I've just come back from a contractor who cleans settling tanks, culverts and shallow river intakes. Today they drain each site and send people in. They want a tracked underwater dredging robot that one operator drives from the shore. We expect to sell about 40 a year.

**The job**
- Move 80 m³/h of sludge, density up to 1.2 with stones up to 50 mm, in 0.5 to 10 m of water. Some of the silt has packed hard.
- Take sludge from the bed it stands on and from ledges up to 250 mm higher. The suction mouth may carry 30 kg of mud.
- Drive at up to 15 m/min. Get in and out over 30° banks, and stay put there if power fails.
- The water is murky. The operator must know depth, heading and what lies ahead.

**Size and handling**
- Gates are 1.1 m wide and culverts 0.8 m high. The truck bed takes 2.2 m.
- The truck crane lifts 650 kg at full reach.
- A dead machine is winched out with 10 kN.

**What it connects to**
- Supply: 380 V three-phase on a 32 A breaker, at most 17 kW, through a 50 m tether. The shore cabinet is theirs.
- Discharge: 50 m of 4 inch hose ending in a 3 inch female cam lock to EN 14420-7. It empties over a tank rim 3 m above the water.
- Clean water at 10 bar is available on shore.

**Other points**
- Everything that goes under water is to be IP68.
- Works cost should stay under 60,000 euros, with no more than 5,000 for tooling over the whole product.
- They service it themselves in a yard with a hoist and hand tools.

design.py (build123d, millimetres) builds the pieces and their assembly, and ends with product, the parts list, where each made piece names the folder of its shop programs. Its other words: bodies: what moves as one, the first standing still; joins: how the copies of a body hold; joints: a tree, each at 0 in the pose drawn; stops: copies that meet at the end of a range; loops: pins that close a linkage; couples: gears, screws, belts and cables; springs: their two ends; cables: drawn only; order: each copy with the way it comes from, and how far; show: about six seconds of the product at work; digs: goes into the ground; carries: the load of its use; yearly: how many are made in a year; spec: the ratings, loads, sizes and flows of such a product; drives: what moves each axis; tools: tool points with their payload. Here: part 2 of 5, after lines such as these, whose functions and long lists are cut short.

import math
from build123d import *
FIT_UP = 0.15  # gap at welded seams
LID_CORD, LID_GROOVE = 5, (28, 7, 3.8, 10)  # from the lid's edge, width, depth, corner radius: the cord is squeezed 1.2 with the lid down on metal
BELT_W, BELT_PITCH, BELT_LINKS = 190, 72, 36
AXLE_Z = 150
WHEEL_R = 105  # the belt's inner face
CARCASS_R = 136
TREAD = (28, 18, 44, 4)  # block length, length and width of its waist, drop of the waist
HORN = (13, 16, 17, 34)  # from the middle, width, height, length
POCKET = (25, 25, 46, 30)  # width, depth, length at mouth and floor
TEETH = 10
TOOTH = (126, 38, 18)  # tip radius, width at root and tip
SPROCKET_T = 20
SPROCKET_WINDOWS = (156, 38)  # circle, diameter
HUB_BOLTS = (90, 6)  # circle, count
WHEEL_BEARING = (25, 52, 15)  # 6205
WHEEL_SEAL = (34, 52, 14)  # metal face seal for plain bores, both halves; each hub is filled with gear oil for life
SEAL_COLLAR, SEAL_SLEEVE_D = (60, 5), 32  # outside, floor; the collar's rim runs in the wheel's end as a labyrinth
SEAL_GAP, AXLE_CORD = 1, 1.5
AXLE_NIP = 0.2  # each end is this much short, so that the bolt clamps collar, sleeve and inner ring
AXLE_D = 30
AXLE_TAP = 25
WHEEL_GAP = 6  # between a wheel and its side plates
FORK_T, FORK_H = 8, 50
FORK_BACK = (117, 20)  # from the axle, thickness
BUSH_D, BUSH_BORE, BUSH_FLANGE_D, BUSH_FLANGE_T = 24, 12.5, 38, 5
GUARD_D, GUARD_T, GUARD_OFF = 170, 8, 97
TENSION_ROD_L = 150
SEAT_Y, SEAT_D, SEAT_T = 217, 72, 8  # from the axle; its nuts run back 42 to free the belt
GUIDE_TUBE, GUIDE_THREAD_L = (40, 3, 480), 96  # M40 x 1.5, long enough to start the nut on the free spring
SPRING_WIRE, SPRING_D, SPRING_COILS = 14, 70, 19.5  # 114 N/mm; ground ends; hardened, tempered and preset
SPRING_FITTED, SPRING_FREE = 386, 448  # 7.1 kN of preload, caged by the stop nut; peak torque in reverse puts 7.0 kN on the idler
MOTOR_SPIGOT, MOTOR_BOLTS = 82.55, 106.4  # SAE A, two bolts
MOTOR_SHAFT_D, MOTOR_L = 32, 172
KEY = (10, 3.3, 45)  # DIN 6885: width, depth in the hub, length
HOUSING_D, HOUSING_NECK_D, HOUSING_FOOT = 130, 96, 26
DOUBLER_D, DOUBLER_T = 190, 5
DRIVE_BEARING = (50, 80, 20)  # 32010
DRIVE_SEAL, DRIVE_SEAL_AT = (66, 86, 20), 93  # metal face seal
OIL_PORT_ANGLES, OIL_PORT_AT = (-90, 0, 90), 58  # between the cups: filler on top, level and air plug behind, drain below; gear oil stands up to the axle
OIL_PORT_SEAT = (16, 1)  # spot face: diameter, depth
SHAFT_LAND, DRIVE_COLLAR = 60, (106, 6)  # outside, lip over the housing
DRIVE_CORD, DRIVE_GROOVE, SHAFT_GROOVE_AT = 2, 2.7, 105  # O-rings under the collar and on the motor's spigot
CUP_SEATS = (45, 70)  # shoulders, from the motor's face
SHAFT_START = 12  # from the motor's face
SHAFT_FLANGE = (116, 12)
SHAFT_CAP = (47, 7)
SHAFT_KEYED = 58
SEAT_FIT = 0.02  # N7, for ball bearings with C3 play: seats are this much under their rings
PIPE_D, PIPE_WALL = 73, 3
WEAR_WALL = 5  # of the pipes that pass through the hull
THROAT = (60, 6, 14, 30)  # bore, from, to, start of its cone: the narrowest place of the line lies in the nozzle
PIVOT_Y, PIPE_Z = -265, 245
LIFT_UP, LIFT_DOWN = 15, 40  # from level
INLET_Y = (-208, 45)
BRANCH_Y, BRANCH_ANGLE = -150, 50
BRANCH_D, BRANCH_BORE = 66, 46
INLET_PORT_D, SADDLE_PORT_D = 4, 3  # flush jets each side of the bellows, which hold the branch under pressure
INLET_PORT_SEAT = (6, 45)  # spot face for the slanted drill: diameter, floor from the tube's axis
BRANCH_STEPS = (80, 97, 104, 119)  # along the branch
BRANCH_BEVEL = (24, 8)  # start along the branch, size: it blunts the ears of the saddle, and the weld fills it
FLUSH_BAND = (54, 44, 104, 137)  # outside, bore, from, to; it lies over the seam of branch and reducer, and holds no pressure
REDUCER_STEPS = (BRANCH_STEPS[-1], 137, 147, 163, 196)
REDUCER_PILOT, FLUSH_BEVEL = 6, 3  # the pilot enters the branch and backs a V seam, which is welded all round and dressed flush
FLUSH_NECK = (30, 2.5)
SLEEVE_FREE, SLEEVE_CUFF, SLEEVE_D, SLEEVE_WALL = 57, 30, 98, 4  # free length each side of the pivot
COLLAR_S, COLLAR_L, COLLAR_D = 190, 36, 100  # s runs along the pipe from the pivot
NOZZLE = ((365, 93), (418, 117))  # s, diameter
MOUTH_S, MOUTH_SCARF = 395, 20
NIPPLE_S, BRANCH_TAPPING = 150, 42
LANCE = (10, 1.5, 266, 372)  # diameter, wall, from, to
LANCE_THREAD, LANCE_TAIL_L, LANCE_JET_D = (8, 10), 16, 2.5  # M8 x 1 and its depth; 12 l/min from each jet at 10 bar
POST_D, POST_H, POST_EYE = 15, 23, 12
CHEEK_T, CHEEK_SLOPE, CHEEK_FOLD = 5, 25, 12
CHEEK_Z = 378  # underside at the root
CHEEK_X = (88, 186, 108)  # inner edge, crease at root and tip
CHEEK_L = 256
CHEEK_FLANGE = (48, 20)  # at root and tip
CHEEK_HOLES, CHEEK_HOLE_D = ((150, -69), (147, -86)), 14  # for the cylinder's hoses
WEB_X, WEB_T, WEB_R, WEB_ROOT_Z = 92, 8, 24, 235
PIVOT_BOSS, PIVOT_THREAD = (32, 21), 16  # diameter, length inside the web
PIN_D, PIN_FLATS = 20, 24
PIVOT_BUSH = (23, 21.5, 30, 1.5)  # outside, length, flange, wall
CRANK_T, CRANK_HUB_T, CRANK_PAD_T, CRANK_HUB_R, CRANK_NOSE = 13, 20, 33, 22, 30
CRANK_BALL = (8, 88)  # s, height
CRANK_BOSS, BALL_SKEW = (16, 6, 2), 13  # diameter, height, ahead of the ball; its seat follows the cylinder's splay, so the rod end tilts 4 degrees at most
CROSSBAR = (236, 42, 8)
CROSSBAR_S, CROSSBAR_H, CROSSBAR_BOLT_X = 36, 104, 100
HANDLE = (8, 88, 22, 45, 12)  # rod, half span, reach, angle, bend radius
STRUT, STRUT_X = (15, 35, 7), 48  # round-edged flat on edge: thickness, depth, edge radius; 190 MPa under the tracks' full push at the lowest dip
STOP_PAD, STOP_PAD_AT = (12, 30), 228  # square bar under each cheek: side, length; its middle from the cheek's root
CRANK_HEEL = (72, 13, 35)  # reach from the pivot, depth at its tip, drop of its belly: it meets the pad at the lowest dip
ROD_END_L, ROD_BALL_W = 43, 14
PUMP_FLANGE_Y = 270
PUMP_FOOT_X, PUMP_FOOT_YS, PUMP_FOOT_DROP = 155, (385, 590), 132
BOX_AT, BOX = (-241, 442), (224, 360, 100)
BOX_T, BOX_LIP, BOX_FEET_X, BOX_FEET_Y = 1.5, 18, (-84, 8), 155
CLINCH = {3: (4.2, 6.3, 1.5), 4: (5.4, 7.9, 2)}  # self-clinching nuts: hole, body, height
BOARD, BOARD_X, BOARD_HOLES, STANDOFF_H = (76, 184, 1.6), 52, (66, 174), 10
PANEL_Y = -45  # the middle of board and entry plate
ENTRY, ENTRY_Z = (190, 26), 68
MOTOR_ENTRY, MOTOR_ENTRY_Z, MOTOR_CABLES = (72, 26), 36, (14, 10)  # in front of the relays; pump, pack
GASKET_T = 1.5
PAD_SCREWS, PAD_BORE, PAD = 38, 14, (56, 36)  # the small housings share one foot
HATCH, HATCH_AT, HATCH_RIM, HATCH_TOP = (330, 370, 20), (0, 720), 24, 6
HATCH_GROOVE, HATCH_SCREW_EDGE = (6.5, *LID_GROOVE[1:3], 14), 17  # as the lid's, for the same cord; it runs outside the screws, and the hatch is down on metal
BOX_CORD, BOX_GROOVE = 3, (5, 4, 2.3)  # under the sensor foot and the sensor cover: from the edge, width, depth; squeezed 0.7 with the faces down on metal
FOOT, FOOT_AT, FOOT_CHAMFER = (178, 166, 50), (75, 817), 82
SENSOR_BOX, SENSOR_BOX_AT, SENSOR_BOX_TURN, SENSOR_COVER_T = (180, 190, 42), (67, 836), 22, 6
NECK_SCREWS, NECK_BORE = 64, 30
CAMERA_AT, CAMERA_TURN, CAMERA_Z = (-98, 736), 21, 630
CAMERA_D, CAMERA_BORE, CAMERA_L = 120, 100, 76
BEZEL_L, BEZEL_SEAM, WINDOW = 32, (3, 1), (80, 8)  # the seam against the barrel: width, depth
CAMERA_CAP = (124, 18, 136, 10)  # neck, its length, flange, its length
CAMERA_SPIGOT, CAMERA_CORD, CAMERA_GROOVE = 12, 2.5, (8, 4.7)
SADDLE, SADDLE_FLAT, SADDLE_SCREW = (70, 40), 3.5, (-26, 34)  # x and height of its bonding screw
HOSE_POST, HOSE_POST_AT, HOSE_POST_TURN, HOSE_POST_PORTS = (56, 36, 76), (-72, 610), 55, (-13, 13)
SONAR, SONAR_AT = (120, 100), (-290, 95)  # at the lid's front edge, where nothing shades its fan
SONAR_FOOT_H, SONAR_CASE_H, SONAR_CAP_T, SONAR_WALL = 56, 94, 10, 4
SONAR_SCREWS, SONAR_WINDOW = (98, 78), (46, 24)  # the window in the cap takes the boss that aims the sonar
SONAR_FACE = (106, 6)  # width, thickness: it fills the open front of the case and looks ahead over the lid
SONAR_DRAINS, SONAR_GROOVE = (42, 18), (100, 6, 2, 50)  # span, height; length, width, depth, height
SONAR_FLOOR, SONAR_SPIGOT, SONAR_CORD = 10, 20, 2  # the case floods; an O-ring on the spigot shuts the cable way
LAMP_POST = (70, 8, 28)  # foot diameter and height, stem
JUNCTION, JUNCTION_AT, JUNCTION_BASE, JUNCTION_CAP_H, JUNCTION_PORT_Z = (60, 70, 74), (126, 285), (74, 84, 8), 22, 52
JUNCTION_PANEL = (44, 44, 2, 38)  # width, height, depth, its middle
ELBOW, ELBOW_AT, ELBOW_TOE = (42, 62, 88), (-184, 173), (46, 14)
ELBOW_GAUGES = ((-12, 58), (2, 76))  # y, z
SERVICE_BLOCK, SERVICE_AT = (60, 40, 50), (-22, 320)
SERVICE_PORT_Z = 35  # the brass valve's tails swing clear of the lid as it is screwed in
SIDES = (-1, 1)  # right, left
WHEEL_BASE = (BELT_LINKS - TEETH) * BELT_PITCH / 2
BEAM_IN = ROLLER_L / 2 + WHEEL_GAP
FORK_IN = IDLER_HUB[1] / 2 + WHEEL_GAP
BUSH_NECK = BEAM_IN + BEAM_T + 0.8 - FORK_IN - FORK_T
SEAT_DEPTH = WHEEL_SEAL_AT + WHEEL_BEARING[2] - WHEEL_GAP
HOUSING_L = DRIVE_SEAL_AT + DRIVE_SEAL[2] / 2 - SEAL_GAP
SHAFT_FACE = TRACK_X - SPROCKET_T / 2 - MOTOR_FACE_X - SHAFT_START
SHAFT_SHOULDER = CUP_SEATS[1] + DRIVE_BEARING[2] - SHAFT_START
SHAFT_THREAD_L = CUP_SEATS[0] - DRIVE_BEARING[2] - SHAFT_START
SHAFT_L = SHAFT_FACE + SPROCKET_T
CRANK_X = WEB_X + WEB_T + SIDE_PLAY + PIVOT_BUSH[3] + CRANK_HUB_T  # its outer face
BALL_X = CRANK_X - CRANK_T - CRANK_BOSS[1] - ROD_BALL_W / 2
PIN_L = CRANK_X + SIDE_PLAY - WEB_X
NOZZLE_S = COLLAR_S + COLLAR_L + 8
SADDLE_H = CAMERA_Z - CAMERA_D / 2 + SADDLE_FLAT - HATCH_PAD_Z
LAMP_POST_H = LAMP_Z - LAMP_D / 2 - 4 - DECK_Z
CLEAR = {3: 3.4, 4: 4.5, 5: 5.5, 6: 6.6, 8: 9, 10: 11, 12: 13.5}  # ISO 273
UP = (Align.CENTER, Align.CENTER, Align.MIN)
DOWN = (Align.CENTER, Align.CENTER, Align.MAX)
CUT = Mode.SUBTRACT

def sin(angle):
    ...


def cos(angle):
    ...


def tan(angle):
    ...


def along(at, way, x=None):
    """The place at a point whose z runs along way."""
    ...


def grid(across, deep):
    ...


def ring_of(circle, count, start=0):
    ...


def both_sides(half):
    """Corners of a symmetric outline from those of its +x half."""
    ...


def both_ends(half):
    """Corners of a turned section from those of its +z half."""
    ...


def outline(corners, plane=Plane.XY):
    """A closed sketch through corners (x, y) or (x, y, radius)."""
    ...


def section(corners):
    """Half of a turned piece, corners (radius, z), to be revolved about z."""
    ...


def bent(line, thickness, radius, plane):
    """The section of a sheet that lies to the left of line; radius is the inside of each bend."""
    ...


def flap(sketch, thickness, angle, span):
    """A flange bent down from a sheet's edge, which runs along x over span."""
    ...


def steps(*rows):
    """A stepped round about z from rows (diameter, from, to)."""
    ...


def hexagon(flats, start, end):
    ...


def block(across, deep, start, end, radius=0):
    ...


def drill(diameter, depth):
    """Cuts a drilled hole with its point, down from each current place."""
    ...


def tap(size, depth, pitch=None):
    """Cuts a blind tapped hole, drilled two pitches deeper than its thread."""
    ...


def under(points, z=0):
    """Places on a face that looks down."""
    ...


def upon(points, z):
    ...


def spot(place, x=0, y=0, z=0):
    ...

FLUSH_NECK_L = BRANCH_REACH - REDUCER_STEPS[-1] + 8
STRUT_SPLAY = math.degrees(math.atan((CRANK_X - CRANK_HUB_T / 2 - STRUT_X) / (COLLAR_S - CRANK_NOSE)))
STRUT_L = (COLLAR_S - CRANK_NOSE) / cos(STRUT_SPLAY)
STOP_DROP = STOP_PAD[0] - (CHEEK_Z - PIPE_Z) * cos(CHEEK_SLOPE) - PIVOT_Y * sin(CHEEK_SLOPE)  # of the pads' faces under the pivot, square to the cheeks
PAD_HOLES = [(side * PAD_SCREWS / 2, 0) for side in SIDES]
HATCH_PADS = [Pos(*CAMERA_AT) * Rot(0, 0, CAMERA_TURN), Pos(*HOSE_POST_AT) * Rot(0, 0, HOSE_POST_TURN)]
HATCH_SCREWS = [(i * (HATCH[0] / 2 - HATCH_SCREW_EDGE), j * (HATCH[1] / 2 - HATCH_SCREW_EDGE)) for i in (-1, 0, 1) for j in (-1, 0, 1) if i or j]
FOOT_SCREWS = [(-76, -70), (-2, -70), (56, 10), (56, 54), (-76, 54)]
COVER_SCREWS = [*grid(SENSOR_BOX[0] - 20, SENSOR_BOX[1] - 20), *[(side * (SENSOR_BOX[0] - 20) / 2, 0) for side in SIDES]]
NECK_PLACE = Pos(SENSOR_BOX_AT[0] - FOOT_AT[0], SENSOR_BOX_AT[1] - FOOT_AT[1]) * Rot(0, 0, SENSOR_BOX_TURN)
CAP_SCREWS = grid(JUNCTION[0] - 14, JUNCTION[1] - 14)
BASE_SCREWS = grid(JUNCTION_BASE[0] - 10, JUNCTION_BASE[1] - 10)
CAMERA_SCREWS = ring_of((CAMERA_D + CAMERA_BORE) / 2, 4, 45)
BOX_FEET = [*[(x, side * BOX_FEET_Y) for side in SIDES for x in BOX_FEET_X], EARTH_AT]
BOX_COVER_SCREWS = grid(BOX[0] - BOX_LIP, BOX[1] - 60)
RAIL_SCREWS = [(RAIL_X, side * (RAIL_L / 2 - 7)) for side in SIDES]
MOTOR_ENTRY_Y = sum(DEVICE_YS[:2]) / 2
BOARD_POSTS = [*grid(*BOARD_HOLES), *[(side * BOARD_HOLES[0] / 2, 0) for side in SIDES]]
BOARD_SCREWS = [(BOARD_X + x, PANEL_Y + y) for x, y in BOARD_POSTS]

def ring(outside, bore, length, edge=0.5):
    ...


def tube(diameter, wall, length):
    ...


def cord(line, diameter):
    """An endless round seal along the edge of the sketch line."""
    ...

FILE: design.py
def axle(length):
    seat, shoulder, end = WHEEL_BEARING[0] / 2 - 0.005, length / 2 - WHEEL_GAP - SEAT_DEPTH, length / 2 - AXLE_NIP  # h6
    with BuildPart() as shaft:
        revolve(section(both_ends([(0, end), (seat - 0.6, end), (seat, end - 0.6), (seat, shoulder), (AXLE_D / 2, shoulder)])), Axis.Z)
        with Locations(Pos(0, 0, end), *under([(0, 0)], -end)):
            tap(12, AXLE_TAP)
    return shaft.part


def make_roller_axle():
    return axle(2 * BEAM_IN)


def make_idler_axle():
    return axle(2 * FORK_IN)


def make_seal_sleeve():  # a spacer inside the face seal
    return ring(SEAL_SLEEVE_D, WHEEL_BEARING[0] + 0.05, WHEEL_SEAL[2])


AXLE_GROOVE = (WHEEL_BEARING[0] + 1.6 * AXLE_CORD, 2)  # diameter, depth


def make_seal_collar():  # pressed on the axle; it holds the standing half of the face seal, and an O-ring that the sleeve shuts in
    (outside, floor), bore, seat = SEAL_COLLAR, WHEEL_BEARING[0] / 2 - 0.02, (WHEEL_SEAL[1] - SEAT_FIT) / 2
    rim, groove = floor + WHEEL_SEAL[2] / 2 - SEAL_GAP, AXLE_GROOVE[0] / 2
    with BuildPart() as collar:
        revolve(section([(bore, 0), (outside / 2, 0), (outside / 2, rim - 0.5), (outside / 2 - 0.5, rim), (seat + 0.5, rim), (seat, rim - 0.5), (seat, floor),
                         (groove, floor), (groove, floor - AXLE_GROOVE[1]), (bore, floor - AXLE_GROOVE[1])]), Axis.Z)
    return collar.part


def make_fork_arm():
    with BuildPart() as arm:
        with BuildSketch():
            add(outline([(-FORK_H / 2, -FORK_H / 2, FORK_H / 2), (sum(FORK_BACK), -FORK_H / 2, 2), (sum(FORK_BACK), FORK_H / 2, 2), (-FORK_H / 2, FORK_H / 2, FORK_H / 2)]))
            Circle(BUSH_BORE / 2, mode=CUT)
        extrude(amount=FORK_T)
    return arm.part


def make_fork_back():
    with BuildPart() as back:
        Box(2 * FORK_IN, FORK_H, FORK_BACK[1], align=UP)
        Hole(10)  # M20
    return back.part


def slide_bush(flange):
    with BuildPart() as bush:
        revolve(section([(BUSH_BORE / 2, 0), (BUSH_D / 2 - 0.5, 0), (BUSH_D / 2, 0.5), (BUSH_D / 2, BUSH_NECK), (BUSH_FLANGE_D / 2, BUSH_NECK), (BUSH_FLANGE_D / 2, BUSH_NECK + flange), (BUSH_BORE / 2, BUSH_NECK + flange)]), Axis.Z)
    return bush.part


def make_slide_bush():
    return slide_bush(BUSH_FLANGE_T)


def make_guard_bush():
    return slide_bush(GUARD_OFF - FORK_IN - FORK_T - BUSH_NECK)


def disc(outside, bore, thickness):
    with BuildPart() as plate:
        Cylinder(outside / 2, thickness, align=UP)
        Hole(bore / 2)
    return plate.part


def make_idler_guard():
    return disc(GUARD_D, BUSH_BORE, GUARD_T)


def make_spring_seat():
    return disc(SEAT_D, 20.5, SEAT_T)


def make_spring_guide():
    with BuildPart() as guide:
        add(tube(*GUIDE_TUBE))
        chamfer(guide.faces().sort_by(Axis.Z)[-1].outer_wire().edges(), 1.2)
    return guide.part


def make_recoil_spring():
    return tube(SPRING_D, SPRING_WIRE, SPRING_FITTED)


def make_doubler():
    return disc(DOUBLER_D, HOUSING_D + 2 * FIT_UP, DOUBLER_T)


MOTOR_GROOVE_D, PILOT_L = MOTOR_SPIGOT + 1.6 * DRIVE_CORD, 22
OIL_PORTS = [Rot(0, 0, angle) * along((HOUSING_NECK_D / 2 - OIL_PORT_SEAT[1], 0, OIL_PORT_AT), (1, 0, 0)) for angle in OIL_PORT_ANGLES]


def make_drive_housing():
    seat, spigot, foot, neck = (DRIVE_BEARING[1] - SEAT_FIT) / 2, MOTOR_SPIGOT / 2 + 0.025, HOUSING_D / 2, HOUSING_NECK_D / 2
    seal, groove = (DRIVE_SEAL[1] - SEAT_FIT) / 2, MOTOR_GROOVE_D / 2
    with BuildPart() as housing:
        revolve(section([(groove + 0.5, 0), (foot - 1, 0), (foot, 1), (foot, HOUSING_FOOT), (neck, HOUSING_FOOT + foot - neck), (neck, HOUSING_L - 1), (neck - 1, HOUSING_L), (seal + 0.5, HOUSING_L), (seal, HOUSING_L - 1),
                         (seal, DRIVE_SEAL_AT), (seat + 0.5, DRIVE_SEAL_AT), (seat, DRIVE_SEAL_AT - 1), (seat, CUP_SEATS[1]), (seat - 4, CUP_SEATS[1]), (seat - 4, CUP_SEATS[0]), (seat, CUP_SEATS[0]),
                         (seat, PILOT_L + 4), (seat + 0.5, PILOT_L), (spigot, PILOT_L), (spigot, DRIVE_GROOVE), (groove, DRIVE_GROOVE), (groove, 0.5)]), Axis.Z)
        with Locations(*under(ring_of(MOTOR_BOLTS, 2, 90))):
            tap(12, 20)
        with Locations(*OIL_PORTS):
            Cylinder(OIL_PORT_SEAT[0] / 2, 2 * OIL_PORT_SEAT[1], align=UP, mode=CUT)
            Cylinder(5, neck / 3, align=DOWN, mode=CUT)  # M10 x 1
    return housing.part


DRIVE_COLLAR_T = SHAFT_START + SHAFT_FACE - SHAFT_FLANGE[1] - DRIVE_SEAL_AT - DRIVE_SEAL[2]  # its floor


def make_drive_collar():  # pressed on the shaft; it holds the turning half of the face seal, and its lip keeps stones and line out
    bore, outer, seat, lip = SHAFT_LAND / 2 - 0.02, DRIVE_COLLAR[0] / 2, (DRIVE_SEAL[1] - SEAT_FIT) / 2, HOUSING_NECK_D / 2 + SEAL_GAP
    floor = DRIVE_COLLAR_T
    rim = floor + DRIVE_SEAL[2] / 2 - SEAL_GAP
    top = rim + 2 * SEAL_GAP + DRIVE_COLLAR[1]
    with BuildPart() as collar:
        revolve(section([(bore + 2, 0), (outer - 1, 0), (outer, 1), (outer, top - 1), (outer - 1, top), (lip, top), (lip, rim), (seat + 0.5, rim), (seat, rim - 1), (seat, floor), (bore, floor), (bore, 2)]), Axis.Z)
    return collar.part


def make_drive_shaft():
    journal, land, flange, bore, cap = DRIVE_BEARING[0] / 2, SHAFT_LAND / 2, SHAFT_FLANGE[0] / 2, MOTOR_SHAFT_D / 2 + 0.01, SHAFT_CAP[0] / 2
    back, relief, keyed = SHAFT_FACE - SHAFT_FLANGE[1], SHAFT_THREAD_L + 1, SHAFT_KEYED
    groove = [(land, SHAFT_GROOVE_AT), (land - 0.8 * DRIVE_CORD, SHAFT_GROOVE_AT), (land - 0.8 * DRIVE_CORD, SHAFT_GROOVE_AT + DRIVE_GROOVE), (land, SHAFT_GROOVE_AT + DRIVE_GROOVE)]
    with BuildPart() as shaft:
        revolve(section([(bore + 1, 0), (journal - 1.2, 0), (journal, 1.2), (journal, relief), (journal - 1.2, relief), (journal - 1.2, relief + 3), (journal + 0.01, relief + 3), (journal + 0.01, SHAFT_SHOULDER),  # M50 x 1.5, 50 m5
                         (land - 1, SHAFT_SHOULDER), (land, SHAFT_SHOULDER + 2.5), *groove, (land, back, 1.5), (flange, back), (flange, SHAFT_FACE), (land - 0.02, SHAFT_FACE, 1), (land - 0.02, SHAFT_L - 1), (land - 1, SHAFT_L),
                         (cap + 0.5, SHAFT_L), (cap, SHAFT_L - 1), (cap, SHAFT_L - SHAFT_CAP[1] - 1), (bore + 4.5, SHAFT_L - SHAFT_CAP[1] - 1), (bore + 4.5, keyed), (bore, keyed), (bore, 1)]), Axis.Z)
        Box(MOTOR_SHAFT_D / 2 + KEY[1], KEY[0], keyed, align=(Align.MIN, Align.CENTER, Align.MIN), mode=CUT)
        with Locations(*upon(ring_of(*HUB_BOLTS), back)):
            Cylinder(5, SHAFT_FLANGE[1], align=UP, mode=CUT)  # M10
    return shaft.part


def make_sprocket():
    tip, root, crest = TOOTH
    with BuildPart() as sprocket:
        with BuildSketch():
            Circle(WHEEL_R)
            with PolarLocations(0, TEETH):
                add(outline(both_sides([(root / 2, WHEEL_R - 4), (crest / 2, tip, 6)])))
            with Locations(*ring_of(SPROCKET_WINDOWS[0], TEETH, 90)):
                Circle(SPROCKET_WINDOWS[1] / 2, mode=CUT)
            with Locations(*ring_of(*HUB_BOLTS)):
                Circle(CLEAR[10] / 2, mode=CUT)
            Circle(SHAFT_LAND / 2, mode=CUT)
        extrude(amount=SPROCKET_T)
        Cone(SHAFT_LAND / 2 + 1.5, SHAFT_LAND / 2, 1.5, align=UP, mode=CUT)  # lead-in
    return sprocket.part


# Nose frame and suction line

def make_left_cheek():
    inner, root, tip = CHEEK_X
    crease = math.hypot(root - tip, CHEEK_L)
    skew = math.degrees(math.atan((root - tip) / CHEEK_L))
    rake = (sin(skew) * cos(CHEEK_FOLD) - sin(CHEEK_FOLD) * tan(CHEEK_SLOPE)) / cos(skew)  # keeps the flange's end on the nose
    with BuildPart() as cheek:
        with BuildSketch():
            add(outline([(inner, 0), (inner, -CHEEK_L), (tip, -CHEEK_L), (root, 0)]))
            with Locations(*CHEEK_HOLES):
                Circle(CHEEK_HOLE_D / 2, mode=CUT)
        extrude(amount=CHEEK_T)
        with Locations(Pos(root, 0) * Rot(0, 0, -90 - skew)):
            add(flap(outline([(0, 0), (crease, 0), (crease, CHEEK_FLANGE[1], 6), (-rake * CHEEK_FLANGE[0], CHEEK_FLANGE[0])]), CHEEK_T, CHEEK_FOLD, (0, crease)))
    return cheek.part


def make_right_cheek():
    with BuildPart() as cheek:
        add(mirror(make_left_cheek(), Plane.YZ, mode=Mode.PRIVATE))
    return cheek.part


def make_cheek_web():
    tip = (-PIVOT_Y - CHEEK_L * cos(CHEEK_SLOPE), CHEEK_Z - PIPE_Z - CHEEK_L * sin(CHEEK_SLOPE))
    with BuildPart() as web:
        with BuildSketch():
            add(outline([(-WEB_R, -WEB_R, WEB_R - 1), (-PIVOT_Y, WEB_ROOT_Z - PIPE_Z), (-PIVOT_Y, CHEEK_Z - PIPE_Z), tip, (-WEB_R, tip[1], WEB_R - 1)]))
            Circle(PIVOT_BOSS[0] / 2 + FIT_UP, mode=CUT)
        extrude(amount=WEB_T)
    return web.part


def make_stop_pad():  # takes the push on the lowered nozzle before the cylinders run out
    side, long = STOP_PAD
    with BuildPart() as pad:
        Box(side, long, side, align=DOWN)
    return pad.part


def make_pivot_boss():  # passes through the web; the pin's shoulder seats on the floor of its bore
    long = PIVOT_BOSS[1] + WEB_T
    with BuildPart() as turned:
        Cylinder(PIVOT_BOSS[0] / 2, long, align=UP)
        chamfer(turned.edges().filter_by(GeomType.CIRCLE).sort_by(Axis.Z)[-1], 2)  # for a seam that is dressed flush
        with Locations((0, 0, long)):
            CounterBoreHole(PIVOT_THREAD / 2, PIN_D / 2, WEB_T)  # M16
    return turned.part


def make_pivot_pin():
    journal, thread = PIN_D / 2 - 0.015, PIVOT_BOSS[1] - 1  # 20 f7
    with BuildPart() as pin:
        revolve(section([(0, -thread), (6.5, -thread), (8, 1.5 - thread), (8, -4), (6.5, -4), (6.5, 0), (journal - 0.5, 0), (journal, 1), (journal, PIN_L), (15, PIN_L), (15, PIN_L + 5), (14, PIN_L + 6), (0, PIN_L + 6)]), Axis.Z)  # M16
        with Locations(*[(0, side * (PIN_FLATS / 2 + 5), PIN_L + 2) for side in SIDES]):
            Box(40, 10, 4, align=UP, mode=CUT)
    return pin.part


BALL_SEAT = Pos(*CRANK_BALL, CRANK_X - BALL_X) * Rot(0, -BALL_SKEW, 0) * Pos(0, 0, -ROD_BALL_W / 2)  # on the left crank
CRANK_BOSS_AT, CRANK_BOSS_TOP = (CRANK_BALL[0] + CRANK_BOSS[2], CRANK_BALL[1]), CRANK_T + CRANK_BOSS[1] + 3


def make_left_crank():
    """Lies on its outer face: x along the pipe, y up."""
    ball_s, hub = CRANK_BALL[0], CRANK_HUB_R
    pad = (CROSSBAR_S - 11, CROSSBAR_S + 14, CROSSBAR_H - 20)
    reach, deep, belly = CRANK_HEEL
    root, toe, sole = [spot(Rot(0, 0, LIFT_DOWN - CHEEK_SLOPE), -back, -STOP_DROP - drop)[:2] for back, drop in ((reach / 2, 0), (reach, 0), (reach, deep))]
    with BuildPart() as crank:
        extrude(outline([(*root, 12), (*toe, 2), (*sole, 5), (-hub, -belly, 40), (CRANK_NOSE, -hub - 5, 4), (CRANK_NOSE, hub + 20, 30), (pad[1], pad[2] - 6, 12), (pad[1], CROSSBAR_H, 3), (ball_s - 16, CROSSBAR_H, 15),
                         (ball_s - 16, hub + 30, 60), (-hub, hub / 2, 20)]), amount=CRANK_HUB_T)
        with Locations((0, hub + 2, CRANK_T)):
            Box(200, 200, CRANK_HUB_T, align=(Align.CENTER, Align.MIN, Align.MIN), mode=CUT)
        extrude(outline([(pad[0], pad[2], 3), (pad[1], pad[2], 3), (pad[1], CROSSBAR_H, 3), (pad[0], CROSSBAR_H, 3)]), amount=CRANK_PAD_T)
        with Locations(CRANK_BOSS_AT):
            Cylinder(CRANK_BOSS[0] / 2, CRANK_BOSS_TOP, align=UP)
        with Locations(BALL_SEAT):
            Cylinder(CRANK_BOSS[0] / 2 + 2, CRANK_BOSS[1], align=UP, mode=CUT)
            Cylinder(5, 2 * CRANK_HUB_T, align=DOWN, mode=CUT)  # M10
        Hole(PIVOT_BUSH[0] / 2)
        with Locations((0, 0, CRANK_HUB_T)):
            Cone(PIVOT_BUSH[0] / 2, PIVOT_BUSH[0] / 2 + 1, 1, align=DOWN, mode=CUT)
        with Locations(along((CROSSBAR_S, CROSSBAR_H, CRANK_X - CROSSBAR_BOLT_X), (0, 1, 0))):
            Cylinder(5, CROSSBAR_H - pad[2], align=DOWN, mode=CUT)  # M10
    return crank.part


def make_right_crank():
    with BuildPart() as crank:
        add(mirror(make_left_crank(), Plane.YZ, mode=Mode.PRIVATE))
    return crank.part


def make_crossbar():
    with BuildPart() as bar:
        with BuildSketch():
            RectangleRounded(*CROSSBAR[:2], 13)
            with Locations(*[(side * CROSSBAR_BOLT_X, 0) for side in SIDES]):
                Circle(CLEAR[10] / 2, mode=CUT)
        extrude(amount=CROSSBAR[2])
    return bar.part


def handle_line():
    """The handle's corners; its legs lie on the crossbar, whose rear edge is y = 0."""
    span, reach, angle = HANDLE[1:4]
    return [(-span, -8), (-span + (reach + 8) / tan(angle + 10), reach), (span - (reach + 8) / tan(angle + 10), reach), (span, -8)]


def make_handle():
    with BuildPart() as handle:
        with BuildLine() as path:
            FilletPolyline(*handle_line(), radius=HANDLE[4])
        start = path.wire()
        with BuildSketch(Plane(start @ 0, z_dir=start % 0)):
            Circle(HANDLE[0] / 2)
        sweep(path=start)
    return handle.part


def make_strut():
    with BuildPart() as strut:
        with BuildSketch():
            RectangleRounded(*STRUT)
        extrude(amount=STRUT_L / 2 + STRUT[0], both=True)
        for side in SIDES:
            split(bisect_by=Plane((0, 0, side * STRUT_L / 2), z_dir=(side * sin(STRUT_SPLAY), 0, side * cos(STRUT_SPLAY))), keep=Keep.BOTTOM)
    return strut.part


def make_collar():
    with BuildPart() as collar:
        add(ring(COLLAR_D, PIPE_D + 0.5, COLLAR_L, 1))
        with Locations(*[along((x, y, COLLAR_L / 2), (x, y, 0)) for x, y in ring_of(COLLAR_D, 4, 45)]):
            Cylinder(4, COLLAR_D / 4, align=DOWN, mode=CUT)  # M8
    return collar.part


def make_suction_pipe():
    with BuildPart() as pipe:
        add(tube(PIPE_D, PIPE_WALL, NOZZLE_S - SLEEVE_FREE))
        with Locations(along((0, PIPE_D / 2, NIPPLE_S - SLEEVE_FREE), (0, 1, 0))):
            Cylinder(SADDLE_PORT_D / 2, 2 * PIPE_WALL, align=DOWN, mode=CUT)  # under the saddle
    return pipe.part


def nozzle_section():
    (waist_s, waist_d), (end_s, end_d) = NOZZLE
    outer = [(PIPE_D / 2, 0), (waist_d / 2, waist_s - NOZZLE_S, 80), (end_d / 2, end_s - NOZZLE_S)]
    bore, start, end, cone = THROAT
    return [*outer, (end_d / 2 - 4.5, end_s - NOZZLE_S), (waist_d / 2 - 4, waist_s - NOZZLE_S, 80), (PIPE_D / 2 - 1.5, cone), (bore / 2, end), (bore / 2, start), (PIPE_D / 2 - PIPE_WALL, 0)]


def make_nozzle():
    with BuildPart() as nozzle:
        revolve(section(nozzle_section()), Axis.Z)
        split(bisect_by=Plane((0, 0, MOUTH_S - NOZZLE_S), z_dir=(0, sin(MOUTH_SCARF), cos(MOUTH_SCARF))), keep=Keep.BOTTOM)
    return nozzle.part


def make_lance_post():
    with BuildPart() as post:
        Cylinder(POST_D / 2, POST_H, align=UP)
        chamfer(post.edges().filter_by(GeomType.CIRCLE).sort_by(Axis.Z)[-1], 1)
        with Locations(along((0, 0, POST_EYE), (1, 0, 0))):
            Cylinder(LANCE[0] / 2 + 0.1, 2 * POST_D, mode=CUT)
        with Locations((0, 0, POST_EYE)):
            Cylinder(2.5, POST_H, align=UP, mode=CUT)  # M5
    return post.part


def make_lance():
    long = LANCE[3] - LANCE[2]
    with BuildPart() as lance:
        add(tube(*LANCE[:2], long))
        with Locations(Pos(0, 0, long), *under([(0, 0)])):
            Cylinder(LANCE_THREAD[0] / 2, LANCE_THREAD[1], align=DOWN, mode=CUT)  # M8 x 1
    return lance.part


INLET_PORT = Pos(0, 0, INLET_Y[1] - BRANCH_Y) * Rot(BRANCH_ANGLE - 180, 0, 0)


def make_inlet_tube():
    with BuildPart() as inlet:
        add(tube(PIPE_D, WEAR_WALL, INLET_Y[1] - INLET_Y[0]))
        with Locations(INLET_PORT):
            Cylinder(INLET_PORT_D / 2, PIPE_D * 1.5, align=UP, mode=CUT)  # from the flush branch, aimed into the bellows
        with Locations(INLET_PORT * Pos(0, 0, INLET_PORT_SEAT[1])):
            Cylinder(INLET_PORT_SEAT[0] / 2, 2 * WEAR_WALL, align=UP, mode=CUT)
    return inlet.part


def branch_section():
    foot, bead, top, end = BRANCH_STEPS
    spigot, (start, bevel) = FLUSH_BAND[1] / 2, BRANCH_BEVEL
    return [(BRANCH_BORE / 2, start), (BRANCH_D / 2 - bevel, start), (BRANCH_D / 2, start + bevel), (BRANCH_D / 2, foot), (BRANCH_D / 2 - 3, foot + 3), (BRANCH_D / 2 - 3, bead + 3), (BRANCH_D / 2 - 5, top),
            (spigot, top), (spigot, end - FLUSH_BEVEL * tan(30)), (spigot - FLUSH_BEVEL, end), (spigot - 4, end), (spigot - 4, bead), (BRANCH_BORE / 2, foot - 4)]


BRANCH_PORT = along((0, -BRANCH_D / 2, BRANCH_TAPPING), (0, -1, 0))


def make_flush_branch():
    with BuildPart() as branch:
        revolve(section(branch_section()), Axis.Z)
        with Locations(Rot(90 - BRANCH_ANGLE, 0, 0) * Rot(90, 0, 0)):
            Cylinder(PIPE_D / 2, 4 * PIPE_D, mode=CUT)  # saddle on the inlet tube
        with Locations(BRANCH_PORT):
            Cylinder(5, 14, align=DOWN, mode=CUT)  # M10 x 1
    return branch.part


def make_flush_reducer():
    band, bead, waist, end = [z - REDUCER_STEPS[0] for z in REDUCER_STEPS[1:]]
    spigot, neck = FLUSH_BAND[1] / 2, FLUSH_NECK[0] / 2
    pilot, bore = spigot - 4 - FIT_UP, neck - FLUSH_NECK[1]
    with BuildPart() as reducer:
        revolve(section([(bore, -REDUCER_PILOT), (pilot - 1, -REDUCER_PILOT), (pilot, 1 - REDUCER_PILOT), (pilot, 0), (spigot - FLUSH_BEVEL, 0), (spigot, FLUSH_BEVEL * tan(30)), (spigot, band),
                         (27, band), (27, bead - 2), (24, bead + 1), (24, waist), (21, waist + 3), (21, end - 1), (20, end), (neck + FIT_UP, end), (neck + FIT_UP, end - 8), (bore, end - 8)]), Axis.Z)
    return reducer.part


def make_flush_neck():
    with BuildPart() as neck:
        add(tube(*FLUSH_NECK, FLUSH_NECK_L + FLUSH_NECK[0]))
        split(bisect_by=Plane((0, 0, FLUSH_NECK_L), z_dir=(0, sin(BRANCH_ANGLE), cos(BRANCH_ANGLE))), keep=Keep.BOTTOM)
    return neck.part


# Control box

def make_control_box():
    wide, long, high = BOX
    top = high - BOX_T
    with BuildPart() as box:
        extrude(bent([(BOX_LIP - wide / 2, top), (-wide / 2, top), (-wide / 2, 0), (wide / 2, 0), (wide / 2, top), (wide / 2 - BOX_LIP, top)], BOX_T, BOX_T, Plane.XZ), amount=long / 2 - 2 * BOX_T - 0.5, both=True)
        for size, places in ((CLEAR[8], BOX_FEET), (CLINCH[4][0], RAIL_SCREWS), (CLINCH[3][0], BOARD_SCREWS)):
            with Locations(*places):
                Cylinder(size / 2, BOX_T, align=UP, mode=CUT)
        with Locations(*upon(BOX_COVER_SCREWS, top)):
            Cylinder(CLINCH[4][0] / 2, BOX_T, align=DOWN, mode=CUT)
        with BuildSketch(Plane.YZ.offset(wide / 2)):
            with Locations((PANEL_Y, ENTRY_Z)):
                RectangleRounded(*ENTRY, 4)
            with Locations((MOTOR_ENTRY_Y, MOTOR_ENTRY_Z)):
                RectangleRounded(*MOTOR_ENTRY, 4)
        extrude(amount=-BOX_T, mode=CUT)
    return box.part

def make_control_cover():
    wide, long, high = BOX
    with BuildPart() as cover:
        extrude(bent([(long / 2, 4 - high), (long / 2, 0), (-long / 2, 0), (-long / 2, 4 - high)], BOX_T, BOX_T, Plane.YZ), amount=wide / 2, both=True)
        with Locations(*BOX_COVER_SCREWS):
            Hole(CLEAR[4] / 2)
        with BuildSketch(Plane.XZ):
            with Locations((0, -high / 2)):
                with GridLocations(20, 0, 9, 1):
                    SlotOverall(50, 6, rotation=90)
        extrude(amount=long, both=True, mode=CUT)  # vents in its ends; the top sheds drips
    return cover.part


def make_controller_board():
    with BuildPart() as board:
        Box(*BOARD, align=UP)
        with Locations(*BOARD_POSTS):
            Hole(1.6)
    return board.part


# Deck equipment

def gasket(sketch, holes, size):
    with BuildPart() as sheet:
        with BuildSketch():
            add(sketch)
            with Locations(*holes):
                Circle(CLEAR[size] / 2, mode=CUT)
        extrude(amount=GASKET_T)
    return sheet.part


def frame(outside, inside):
    """A sketch of two rounded rectangles, each (across, deep, radius)."""
    with BuildSketch() as sketch:
        RectangleRounded(*outside)
        RectangleRounded(*inside, mode=CUT)
    return sketch.sketch


def pad_foot(depth=0, turn=0):
    """Cuts the shared foot's two tapped holes into the underside, and a bore of that depth."""
    with Locations(Rot(0, 0, turn)):
        with Locations(*under(PAD_HOLES)):
            tap(6, 12)
    if depth:
        with Locations(*under([(0, 0)])):
            drill(PAD_BORE - 2, depth)


def make_pad_gasket():
    return gasket(frame((*PAD, 10), (PAD_BORE, PAD_BORE + 2, 6)), PAD_HOLES, 6)


def groove(line, width, depth):
    """The room of a cord, from z = 0 up; line(more) is the sketch that reaches more beyond the cord's middle."""
    with BuildPart() as room:
        extrude(line(width / 2), amount=depth)
        extrude(line(-width / 2), amount=depth, mode=CUT)
    return room.part


def rim_line(size, edge, radius):
    """A sketch that keeps edge inside a rectangle."""
    across, deep = size[0] / 2 - edge, size[1] / 2 - edge
    return outline(both_sides([(across, -deep, radius), (across, deep, radius)]))


def hatch_seal_line(more=0):
    return rim_line(HATCH, HATCH_GROOVE[0] - more, HATCH_GROOVE[3] + more)


def make_hatch():  # the base of the instruments; all service is by the lid
    wide, deep, high = HATCH
    home = Pos(-HATCH_AT[0], -HATCH_AT[1])
    with BuildPart() as hatch:
        add(block(wide, deep, 0, high, 8))
        add(block(wide - 2 * HATCH_RIM, deep - 2 * HATCH_RIM, 0, high - HATCH_TOP, 12), mode=CUT)
        add(groove(hatch_seal_line, *HATCH_GROOVE[1:3]), mode=CUT)
        with Locations(*under(HATCH_SCREWS)):
            tap(6, 13)
        with BuildSketch(Plane.XY.offset(high)):
            with Locations(home * Pos(*CAMERA_AT), home * Pos(*SENSOR_BOX_AT)):
                Circle(PAD_BORE / 2)  # M14 x 1
            with Locations(*[home * pad * Pos(*at) for pad in HATCH_PADS for at in PAD_HOLES], *[home * Pos(*FOOT_AT) * Pos(*at) for at in FOOT_SCREWS]):
                Circle(CLEAR[6] / 2)
        extrude(amount=-HATCH_TOP, mode=CUT)
    return hatch.part


def make_hatch_gasket():
    return cord(hatch_seal_line(), LID_CORD)


def foot_outline(margin=0, radius=5):
    wide, deep, corner = FOOT[0] / 2 - margin, FOOT[1] / 2 - margin, FOOT_CHAMFER - margin * (1 - tan(22.5))
    return outline([(x, y, radius) for x, y in ((-wide, -deep), (wide - corner, -deep), (wide, corner - deep), (wide, deep), (-wide, deep))])


def foot_seal_line(more=0):
    return foot_outline(BOX_GROOVE[0] - more, 3 * BOX_CORD + more)


def foot_room():
    wide, deep = FOOT[0] / 2, FOOT[1] / 2
    return outline([(20 - wide, 20 - deep, 12), (wide - FOOT_CHAMFER - 20, 20 - deep, 12), (wide - 44, FOOT_CHAMFER - deep + 10, 12), (wide - 44, deep - 20, 12), (20 - wide, deep - 20, 12)])


def make_sensor_foot():
    with BuildPart() as foot:
        extrude(foot_outline(), amount=FOOT[2])
        extrude(foot_room(), amount=FOOT[2] - 10, mode=CUT)
        add(groove(foot_seal_line, *BOX_GROOVE[1:]), mode=CUT)
        with Locations(*under(FOOT_SCREWS)):
            tap(6, 12)
        with Locations(Pos(0, 0, FOOT[2]) * NECK_PLACE):
            Cylinder(NECK_BORE / 2, 10, align=DOWN, mode=CUT)
            with Locations(*ring_of(NECK_SCREWS, 4, 45)):
                Cylinder(3, 10, align=DOWN, mode=CUT)  # M6
    return foot.part


def make_foot_gasket():
    return cord(foot_seal_line(), BOX_CORD)


def make_neck_gasket():
    return gasket(frame((NECK_SCREWS + 8, NECK_SCREWS + 8, 12), (NECK_BORE, NECK_BORE, 12)), ring_of(NECK_SCREWS, 4, 45), 6)


SENSOR_ROOM = (SENSOR_BOX[0] - 44, SENSOR_BOX[1] - 20, 14)
SENSOR_SCREWS = [(side * 35, 55) for side in SIDES]


def cover_seal_line(more=0):  # round the room, inside the screws
    return rim_line(SENSOR_ROOM, -BOX_GROOVE[0] - more, SENSOR_ROOM[2] + BOX_GROOVE[0] + more)


def make_sensor_box():
    wide, deep, high = SENSOR_BOX
    with BuildPart() as box:
        add(block(wide, deep, 0, high, 10))
        add(block(*SENSOR_ROOM[:2], 12, high, SENSOR_ROOM[2]), mode=CUT)
        with Locations((0, 0, high - BOX_GROOVE[2])):
            add(groove(cover_seal_line, *BOX_GROOVE[1:]), mode=CUT)
        Hole(NECK_BORE / 2)
        with Locations(*ring_of(NECK_SCREWS, 4, 45)):
            Hole(CLEAR[6] / 2)
        with Locations(*upon(COVER_SCREWS, high)):
            tap(5, 12)
        with Locations(*upon(SENSOR_SCREWS, 12)):
            tap(4, 7.5)
    return box.part


def make_cover_gasket():
    return cord(cover_seal_line(), BOX_CORD)


def make_sensor_cover():
    with BuildPart() as cover:
        add(block(*SENSOR_BOX[:2], 0, SENSOR_COVER_T, 10))
        with Locations(*COVER_SCREWS):
            Hole(CLEAR[5] / 2)
    return cover.part


def make_camera_barrel():
    with BuildPart() as barrel:
        add(ring(CAMERA_D, CAMERA_BORE, CAMERA_L, 1))
        with Locations((0, SADDLE_FLAT - CAMERA_D / 2, 0)):
            Box(CAMERA_D, SADDLE_FLAT, CAMERA_L, align=(Align.CENTER, Align.MAX, Align.MIN), mode=CUT)
        with Locations(along((0, -CAMERA_D / 2, CAMERA_L / 2), (0, -1, 0))):
            Cylinder(PAD_BORE / 2 - 1, CAMERA_D / 4, align=DOWN, mode=CUT)
        with Locations(*upon(CAMERA_SCREWS, CAMERA_L), *under(CAMERA_SCREWS)):
            tap(4, 12)
    return barrel.part


def camera_spigot():
    """From the shoulder down: a spigot with its O-ring groove."""
    spigot, (far, near) = CAMERA_BORE / 2 - 0.05, CAMERA_GROOVE
    floor = CAMERA_BORE / 2 - 0.8 * CAMERA_CORD
    return [(spigot - 1, -CAMERA_SPIGOT), (spigot, 1 - CAMERA_SPIGOT), (spigot, -far), (floor, -far), (floor, -near), (spigot, -near), (spigot, 0)]


def make_camera_bezel():
    seat, glass, seam = WINDOW[0] / 2 + 1, BEZEL_L - WINDOW[1] - 2, CAMERA_D / 2 - BEZEL_SEAM[1]
    with BuildPart() as bezel:
        revolve(section([(seat - 7, -CAMERA_SPIGOT), *camera_spigot(), (seam, 0), (seam, BEZEL_SEAM[0]), (CAMERA_D / 2, BEZEL_SEAM[0]), (CAMERA_D / 2, BEZEL_L, 8),
                         (seat + 1.5, BEZEL_L), (seat, BEZEL_L - 1.5), (seat, glass), (seat - 7, glass)]), Axis.Z)
        with Locations(*upon(CAMERA_SCREWS, BEZEL_L)):
            Hole(CLEAR[4] / 2)
            Cylinder(4, 12, align=DOWN, mode=CUT)
    return bezel.part


def make_camera_cap():
    neck, neck_l, flange, flange_l = CAMERA_CAP
    top = neck_l + flange_l
    with BuildPart() as cap:
        revolve(section([(0, -CAMERA_SPIGOT), *camera_spigot(), (neck / 2, 0), (neck / 2, 8), (neck / 2 - 3, 8), (neck / 2 - 3, neck_l), (flange / 2, neck_l), (flange / 2, top - 2), (flange / 2 - 2, top), (0, top)]), Axis.Z)
        with Locations(*upon(CAMERA_SCREWS, top)):
            Hole(CLEAR[4] / 2)
        with Locations(*under([(side * 34, 0) for side in SIDES], -CAMERA_SPIGOT)):
            tap(4, 9)
    return cap.part


SADDLE_BOND = along((SADDLE_SCREW[0], -SADDLE[1] / 2, SADDLE_SCREW[1]), (0, -1, 0))


def make_camera_saddle():
    with BuildPart() as saddle:
        Box(*SADDLE, SADDLE_H, align=UP)
        pad_foot(SADDLE_H)
        with Locations(SADDLE_BOND):
            tap(5, 9)
    return saddle.part


def make_hose_post():
    wide, deep, high = HOSE_POST
    with BuildPart() as post:
        Box(wide, deep, high, align=UP)
        pad_foot()
        with Locations(*[along((x, -deep / 2, high - 16), (0, -1, 0)) for x in HOSE_POST_PORTS]):
            tap(14, 12, 1.5)
        with Locations(along((-wide / 2, 0, high - 16), (-1, 0, 0))):
            Cylinder(5, 8, align=DOWN, mode=CUT)  # M10 x 1, plugged
            drill(9, wide - 12)
    return post.part


SONAR_FRONT = along((0, (3 - SONAR[1]) / 2, 0), (0, -1, 0), (1, 0, 0))
SONAR_DRAIN_ATS = [SONAR_FRONT * Pos(side * SONAR_DRAINS[0] / 2, SONAR_DRAINS[1]) for side in SIDES]


def make_sonar_foot():
    wide, deep = SONAR
    with BuildPart() as foot:
        add(block(wide + 6, deep + 6, 0, 8, 6))
        add(block(wide - 3, deep - 3, 8, SONAR_FOOT_H, 6))
        add(block(wide - 42, deep - 24, SONAR_FLOOR, SONAR_FOOT_H, 10), mode=CUT)
        Hole(SONAR_SPIGOT / 2)
        with Locations((0, 0, SONAR_FLOOR)):
            Cone(SONAR_SPIGOT / 2, SONAR_SPIGOT / 2 + 1, 1, align=DOWN, mode=CUT)  # lead-in for the O-ring
        with Locations(*upon(grid(*SONAR_SCREWS), SONAR_FOOT_H)):
            tap(6, 17)
        with Locations(*under(grid(*SONAR_SCREWS))):
            tap(6, 12)
        with Locations(*SONAR_DRAIN_ATS):
            Cylinder(2, 12, align=DOWN, mode=CUT)  # M4
        with BuildSketch(SONAR_FRONT * Pos(0, SONAR_GROOVE[3])):
            SlotOverall(*SONAR_GROOVE[:2])
        extrude(amount=-SONAR_GROOVE[2], mode=CUT)
    return foot.part


def make_sonar_gasket():
    return gasket(frame((SONAR[0], SONAR[1], 6), (SONAR[0] - 42, SONAR[1] - 24, 10)), grid(*SONAR_SCREWS), 6)


def make_sonar_case():
    with BuildPart() as case:
        extrude(frame((*SONAR, 6), (SONAR[0] - 2 * SONAR_WALL, SONAR[1] - 2 * SONAR_WALL, 6 - SONAR_WALL)), amount=SONAR_CASE_H)
        with Locations((0, -SONAR[1] / 2)):
            Box(SONAR_FACE[0] + 1, 4 * SONAR_WALL, SONAR_CASE_H, align=UP, mode=CUT)
    return case.part


def make_sonar_cap():
    with BuildPart() as cap:
        add(block(*SONAR, 0, SONAR_CAP_T, 6))
        with Locations((0, -14)):
            add(block(*SONAR_WINDOW, 0, SONAR_CAP_T, 5), mode=CUT)
        with Locations(*upon(grid(*SONAR_SCREWS), SONAR_CAP_T)):
            Hole(CLEAR[6] / 2)
            Cylinder(5.5, 5, align=DOWN, mode=CUT)
    return cap.part


def make_lamp_post():
    foot, foot_h, stem = LAMP_POST
    top = LAMP_POST_H
    with BuildPart() as post:
        revolve(section([(0, 0), (foot / 2, 0), (foot / 2, foot_h), (foot / 2 - 8, foot_h + 9), (stem / 2, foot_h + 11, 4), (stem / 2, top), (4.6, top), (4.6, top + 3), (6, top + 3), (6, top + 15.5), (4.6, top + 17), (0, top + 17)]), Axis.Z)  # M12
        with Locations(*under(PAD_HOLES)):
            tap(6, 12)
    return post.part


JUNCTION_ROOM = (JUNCTION[0] - 26, JUNCTION[1] - 16, 7)


def make_junction_block():
    wide, deep, high = JUNCTION
    with BuildPart() as body:
        add(block(*JUNCTION_BASE[:2], 0, JUNCTION_BASE[2], 5))
        add(block(wide, deep, JUNCTION_BASE[2], high, 6))
        add(block(*JUNCTION_ROOM[:2], high - 36, high, JUNCTION_ROOM[2]), mode=CUT)
        with Locations(along((0, -deep / 2, JUNCTION_PANEL[3]), (0, -1, 0), (1, 0, 0))):
            add(block(*JUNCTION_PANEL[:2], -JUNCTION_PANEL[2], 0, 6), mode=CUT)
        pad_foot(high - 36, 90)
        with Locations(*upon(CAP_SCREWS, high)):
            tap(4, 11)
        with Locations(*BASE_SCREWS):
            Cylinder(2, JUNCTION_BASE[2], align=UP, mode=CUT)  # M4, for cable clips and a bonding lead
        with Locations(along((0, 0, JUNCTION_PORT_Z), (1, 0, 0))):
            Cylinder(10, 2 * wide, mode=CUT)  # M20 x 1.5 each side
    return body.part


def make_junction_gasket():
    return gasket(frame((*JUNCTION[:2], 6), JUNCTION_ROOM), CAP_SCREWS, 4)


def make_junction_cap():
    with BuildPart() as cap:
        add(block(*JUNCTION[:2], 0, JUNCTION_CAP_H, 6))
        chamfer(cap.faces().sort_by(Axis.Z)[-1].edges(), 2)
        add(block(*JUNCTION_ROOM[:2], 0, JUNCTION_CAP_H - 6, JUNCTION_ROOM[2]), mode=CUT)
        with Locations(*upon(CAP_SCREWS, JUNCTION_CAP_H)):
            Hole(CLEAR[4] / 2)
            Cylinder(4, 5, align=DOWN, mode=CUT)
    return cap.part


ELBOW_PORTS = [along((ELBOW[0] / 2, 0, 38), (1, 0, 0)), along((0, ELBOW[1] / 2, ELBOW[2] - 34), (0, 1, 0))]
ELBOW_PLUGS = [along((-ELBOW[0] / 2, y, z), (-1, 0, 0)) for y, z in ELBOW_GAUGES]


def make_elbow_housing():
    wide, deep, high = ELBOW
    with BuildPart() as housing:
        extrude(outline(both_sides([(deep / 2, 0), (deep / 2, high, 24)]), Plane.YZ), amount=wide / 2, both=True)
        extrude(outline(both_sides([(deep / 2, 0), (deep / 2, ELBOW_TOE[1], 5)]), Plane.YZ.offset(wide / 2)), amount=ELBOW_TOE[0])
        pad_foot(high - 26, 90)  # the bore joins the ports and traps silt; gasket and lid close it
        for port, reach in zip(ELBOW_PORTS, (wide / 2, deep / 2)):
            with Locations(port):
                Cylinder(7, 11, align=DOWN, mode=CUT)  # M14 x 1.5
                drill(12.5, reach)
        with Locations(*ELBOW_PLUGS):
            tap(10, 8, 1)  # spare ports, left blind
    return housing.part


SERVICE_PORTS = [along((-10, side * SERVICE_BLOCK[1] / 2, SERVICE_PORT_Z), (0, side, 0), (1, 0, 0)) for side in SIDES]  # brass valve, screen


def make_service_block():
    with BuildPart() as body:
        Box(*SERVICE_BLOCK, align=UP)
        pad_foot()
        with Locations(*SERVICE_PORTS):
            Cylinder(7, 11, align=DOWN, mode=CUT)  # M14 x 1.5
            drill(12.5, SERVICE_BLOCK[1] / 2)
    return body.part


# Standard parts

HEX_HEAD = {8: (13, 5.3), 10: (16, 6.4), 12: (18, 7.5)}  # ISO 4017: flats, height
CAP_HEAD = {4: (7, 3), 5: (8.5, 4), 6: (10, 5), 8: (13, 6), 10: (16, 8), 12: (18, 10)}  # ISO 4762: head, key
BUTTON_HEAD = {3: (5.7, 1.65, 2), 4: (7.6, 2.2, 2.5), 5: (9.5, 2.75, 3), 8: (14, 4.4, 5)}  # ISO 7380: head, height, key


def shank(size, length):
    return [(0, -length), (size / 2 - 0.4, -length), (size / 2, 0.4 - length), (size / 2, 0)]


def make_hex_bolt(size, length):
    flats, high = HEX_HEAD[size]
    with BuildPart() as bolt:
        revolve(section([*shank(size, length), (0.6 * flats, 0), (0.6 * flats, high - 1), (0.48 * flats, high), (0, high)]), Axis.Z)
        add(hexagon(flats, -length, high), mode=Mode.INTERSECT)
    return bolt.part


def make_cap_screw(size, length):
    head, key = CAP_HEAD[size]
    with BuildPart() as screw:
        revolve(section([*shank(size, length), (head / 2, 0), (head / 2, 0.9 * size), (head / 2 - 0.1 * size, size), (0, size)]), Axis.Z)
        add(hexagon(key, 0.45 * size, size), mode=CUT)
    return screw.part


def make_button_screw(size, length):
    head, high, key = BUTTON_HEAD[size]
    with BuildPart() as screw:
        revolve(section([*shank(size, length), (head / 2, 0), (head / 2, 0.25 * high), (0.35 * head, 0.75 * high), (0.65 * key, high), (0, high)]), Axis.Z)
        add(hexagon(key, 0.4 * high, high), mode=CUT)
    return screw.part


def make_grub_screw(size, length):  # ISO 4026
    with BuildPart() as screw:
        revolve(section([*shank(size, length), (0, 0)]), Axis.Z)
        add(hexagon(size / 2, -2.3, 0), mode=CUT)
    return screw.part


def make_clinch_nut(size):
    hole, body, high = CLINCH[size]
    with BuildPart() as nut:
        add(steps((hole, 0, 1.4), (body, -high, 0)))
        Hole(size / 2)
    return nut.part


def make_nut(size, flats, high):
    with BuildPart() as nut:
        add(hexagon(flats, 0, high))
        Hole(size / 2)
    return nut.part


def make_weld_stud(size, length):  # ISO 13918 PT
    return steps((size + 1, 0, 1), (size, 1, length))


def make_tension_rod():
    with BuildPart() as rod:
        revolve(section([*shank(20, TENSION_ROD_L), (0, 0)]), Axis.Z)
    return rod.part


def make_bearing_inner():
    return disc(33.6, WHEEL_BEARING[0], WHEEL_BEARING[2])


def make_bearing_outer():
    return disc(WHEEL_BEARING[1], 33.7, WHEEL_BEARING[2])


def make_face_seal(bore, outside, wide):
    """One half, a chilled iron ring in its rubber washer; its back lies on z = 0."""
    ring_r, half = (bore + 2 * outside) / 6, wide / 2
    with BuildPart() as seal:
        revolve(section([(bore / 2 + 2, 0), (outside / 2 - 0.5, 0), (outside / 2, 0.5), (outside / 2, 0.6 * half), (ring_r, 0.7 * half), (ring_r, half), (ring_r - 2, half), (bore / 2, half - 0.5), (bore / 2, 2)]), Axis.Z)
    return seal.part


def make_taper_cup():
    outer = DRIVE_BEARING[1] / 2
    with BuildPart() as cup:
        revolve(section([(outer - 6.4, 0), (outer, 0, 1), (outer, 15.5), (outer - 2.2, 15.5)]), Axis.Z)
    return cup.part


def make_taper_cone():  # with its rollers and cage
    bore, outer, wide = DRIVE_BEARING[0] / 2, DRIVE_BEARING[1] / 2, DRIVE_BEARING[2]
    with BuildPart() as cone:
        revolve(section([(bore, 0.5), (bore + 3.5, 0.5), (outer - 6.05, 1.5), (outer - 2.25, 15.5), (outer - 7, 17.5), (outer - 7, wide), (bore, wide, 1)]), Axis.Z)
    return cone.part


def make_slotted_nut(size, outside, high):
    with BuildPart() as nut:
        add(ring(outside, size, high, 0.8))
        with PolarLocations(outside / 2, 4):
            Box(5, 6, high, align=UP, mode=CUT)
    return nut.part


def make_shaft_cap():
    with BuildPart() as cap:
        add(steps((SHAFT_CAP[0], 0, SHAFT_CAP[1])))
        add(steps((SHAFT_CAP[0] - 4, 0, SHAFT_CAP[1] - 2)), mode=CUT)
    return cap.part


def make_rubber_track():
    """The sprocket's axis is x at y = WHEEL_BASE, the idler's at y = 0."""
    half_turn, high = TEETH * BELT_PITCH / 2, AXLE_Z - CARCASS_R

    def link(distance):
        lap, left = divmod(distance, WHEEL_BASE + half_turn)
        run = Pos(0, min(left, WHEEL_BASE) - WHEEL_BASE / 2) * Rot(-180 * max(left - WHEEL_BASE, 0) / half_turn, 0, 0)
        return Pos(0, WHEEL_BASE / 2) * Rot(180 * lap, 0, 0) * run

    long, waist_l, waist_w, drop = TREAD
    with BuildPart() as tread:
        extrude(outline(both_sides([(waist_w / 2 - 6, -waist_l / 2), (waist_w / 2 + 4, -long / 2), (BELT_W / 2, -long / 2), (BELT_W / 2, long / 2), (waist_w / 2 + 4, long / 2), (waist_w / 2 - 6, waist_l / 2)]), Plane.XY.offset(CARCASS_R - 2)), amount=high + 2)
        extrude(outline(both_sides([(BELT_W / 2, CARCASS_R - 2), (BELT_W / 2, CARCASS_R + 4), (BELT_W / 2 - 6, AXLE_Z), (waist_w / 2, AXLE_Z), (waist_w / 2 - 6, AXLE_Z - drop)]), Plane.XZ), amount=long, both=True, mode=Mode.INTERSECT)
    with BuildPart() as horns:
        extrude(outline(both_sides([(HORN[3] / 6, WHEEL_R - HORN[2]), (HORN[3] / 2, WHEEL_R + 1)]), Plane.YZ.offset(HORN[0])), amount=HORN[1])
        mirror(about=Plane.YZ)
    with BuildPart() as pocket:
        extrude(outline(both_sides([(POCKET[2] / 2 + 1.5, WHEEL_R - 5), (POCKET[3] / 2, WHEEL_R + POCKET[1])]), Plane.YZ), amount=POCKET[0] / 2, both=True)
    with BuildPart() as belt:
        with BuildSketch(Plane.YZ):
            with Locations((WHEEL_BASE / 2, 0)):
                SlotCenterToCenter(WHEEL_BASE, 2 * CARCASS_R)
                SlotCenterToCenter(WHEEL_BASE, 2 * WHEEL_R, mode=CUT)
        extrude(amount=BELT_W / 2, both=True)
        with Locations(*[link(k * BELT_PITCH) for k in range(BELT_LINKS)]):
            add(pocket.part, mode=CUT)
        with Locations(*[link((k + 0.5) * BELT_PITCH) for k in range(BELT_LINKS)]):
            add(horns.part)
        with Locations(*[link(k * BELT_PITCH / 2) for k in range(2 * BELT_LINKS)]):
            add(tread.part)
    return belt.part


def nipple(flats, diameter, length):
    """A hose's nut and crimped sleeve, from z = 0 outward."""
    with BuildPart() as fitting:
        add(hexagon(flats, 0, 0.35 * length))
        add(steps((diameter, 0, length)))
    return fitting.part


MOTOR_PORTS = [along((-50, 0, z), (-1, 0, 0)) for z in (-45, -85)]
PILOT_PORTS = [along((-52, 0, -159), (-1, 0, 0)), along((-49, 0, -129), (-1, 0, 0))]  # brake release, case drain
SMALL_NIPPLE = (11, 9, 14)


def make_travel_motor():
    with BuildPart() as motor:
        add(steps((MOTOR_SPIGOT, 0, 6), (84, -MOTOR_L, 0)))
        with BuildSketch():
            SlotOverall(130, 40, rotation=90)
            Circle(50)
        extrude(amount=-14)
        with Locations((-20, 0, 0)):
            add(block(60, 48, -108, -24, 6))  # port face
        add(block(98, 84, -146, -112, 24))  # gear set
        add(block(104, 88, -MOTOR_L, -146, 30))  # disc brake
        for port in MOTOR_PORTS:
            with Locations(port):
                add(nipple(22, 18, 25))  # G1/2
        with Locations(*PILOT_PORTS):
            add(nipple(*SMALL_NIPPLE))  # G1/8
        with Locations(*ring_of(MOTOR_BOLTS, 2, 90)):
            Hole(CLEAR[12] / 2)
        add(steps((MOTOR_SHAFT_D + 0.1, -110, 6), (60.2, -145.2, -110)), mode=CUT)
    return motor.part


def make_travel_motor_shaft():
    with BuildPart() as shaft:
        add(steps((MOTOR_SHAFT_D, -111, 68), (60, -145, -110.2)))
        with Locations(along((MOTOR_SHAFT_D / 2 - 5, 0, 42), (1, 0, 0), (0, 0, 1))):
            add(block(KEY[2], KEY[0] - 0.04, 0, 8, KEY[0] / 2 - 0.1))
    return shaft.part


def motor_box(size):
    """The middle of a motor's terminal box, behind its flange."""
    return -0.19 * size["body"] - 14 - 0.62 * size["box"]


def motor_housing(size, entry):
    body, box, top = size["body"], size["box"], size["box_top"]
    front, back = -0.19 * body - 14, 0.4 * body - size["long"]
    with BuildPart() as housing:
        with BuildSketch(Plane.XY.offset(front)):
            Circle(0.44 * body)
            with PolarLocations(0.455 * body, 24):
                Rectangle(0.088 * body, 4)
        extrude(amount=back - front)
        add(steps((0.96 * body, front - 20, front), (0.6 * body, front, 0), (size["flange"], -14, 0), (size["spigot"], 0, 3.5)))
        with Locations((0, top, motor_box(size))):
            Box(box, top - 0.4 * body, box, align=(Align.CENTER, Align.MAX, Align.CENTER))
            Box(box + 4, 8, box + 4, align=(Align.CENTER, Align.MAX, Align.CENTER))
        with Locations(along((entry * box / 2, top - 24, motor_box(size)), (entry, 0, 0))):
            add(steps((26, 0, 6)))  # cable entry
        add(steps((size["shaft"] + 0.2, -size["long"], 4), (0.44 * body + 1, back + 19, front - 19)), mode=CUT)
    return housing.part


def motor_cowl(size):
    body, long = size["body"], size["long"]
    with BuildPart() as cowl:
        revolve(section([(0, -long), (body / 2, -long, 12), (body / 2, 0.4 * body - long), (0.47 * body, 0.4 * body - long), (0.47 * body, 3 - long, 6), (0, 3 - long)]), Axis.Z)
        with BuildSketch(Plane.XY.offset(-long)):
            with PolarLocations(0.26 * body, 12):
                SlotOverall(0.26 * body, 0.05 * body)
        extrude(amount=4, mode=CUT)
    return cowl.part


def motor_shaft(size, end):
    body, long, shaft = size["body"], size["long"], size["shaft"]
    with BuildPart() as rotor:
        add(steps((shaft, 0.1 * body - long, end), (0.44 * body, 0.4 * body - long + 19.5, -0.19 * body - 33.5)))
        with Locations((0, 0, 0.2 * body - long)):
            with PolarLocations(0.2 * body, 6):
                Box(0.34 * body, 3, 0.16 * body)  # fan
        with Locations((0, shaft / 2, end - 19)):
            Box(8, 6, 30)  # key
    return rotor.part


def keyed_bore(shaft, start, end):
    with BuildPart() as bore:
        add(steps((shaft, start, end)))
        with Locations((0, shaft / 2, start)):
            Box(8.04, 6.6, end - start, align=UP)
    return bore.part


PUMP_FEET = [(side * PUMP_FOOT_X, -PUMP_FOOT_DROP, PUMP_FLANGE_Y - y) for y in PUMP_FOOT_YS for side in SIDES]
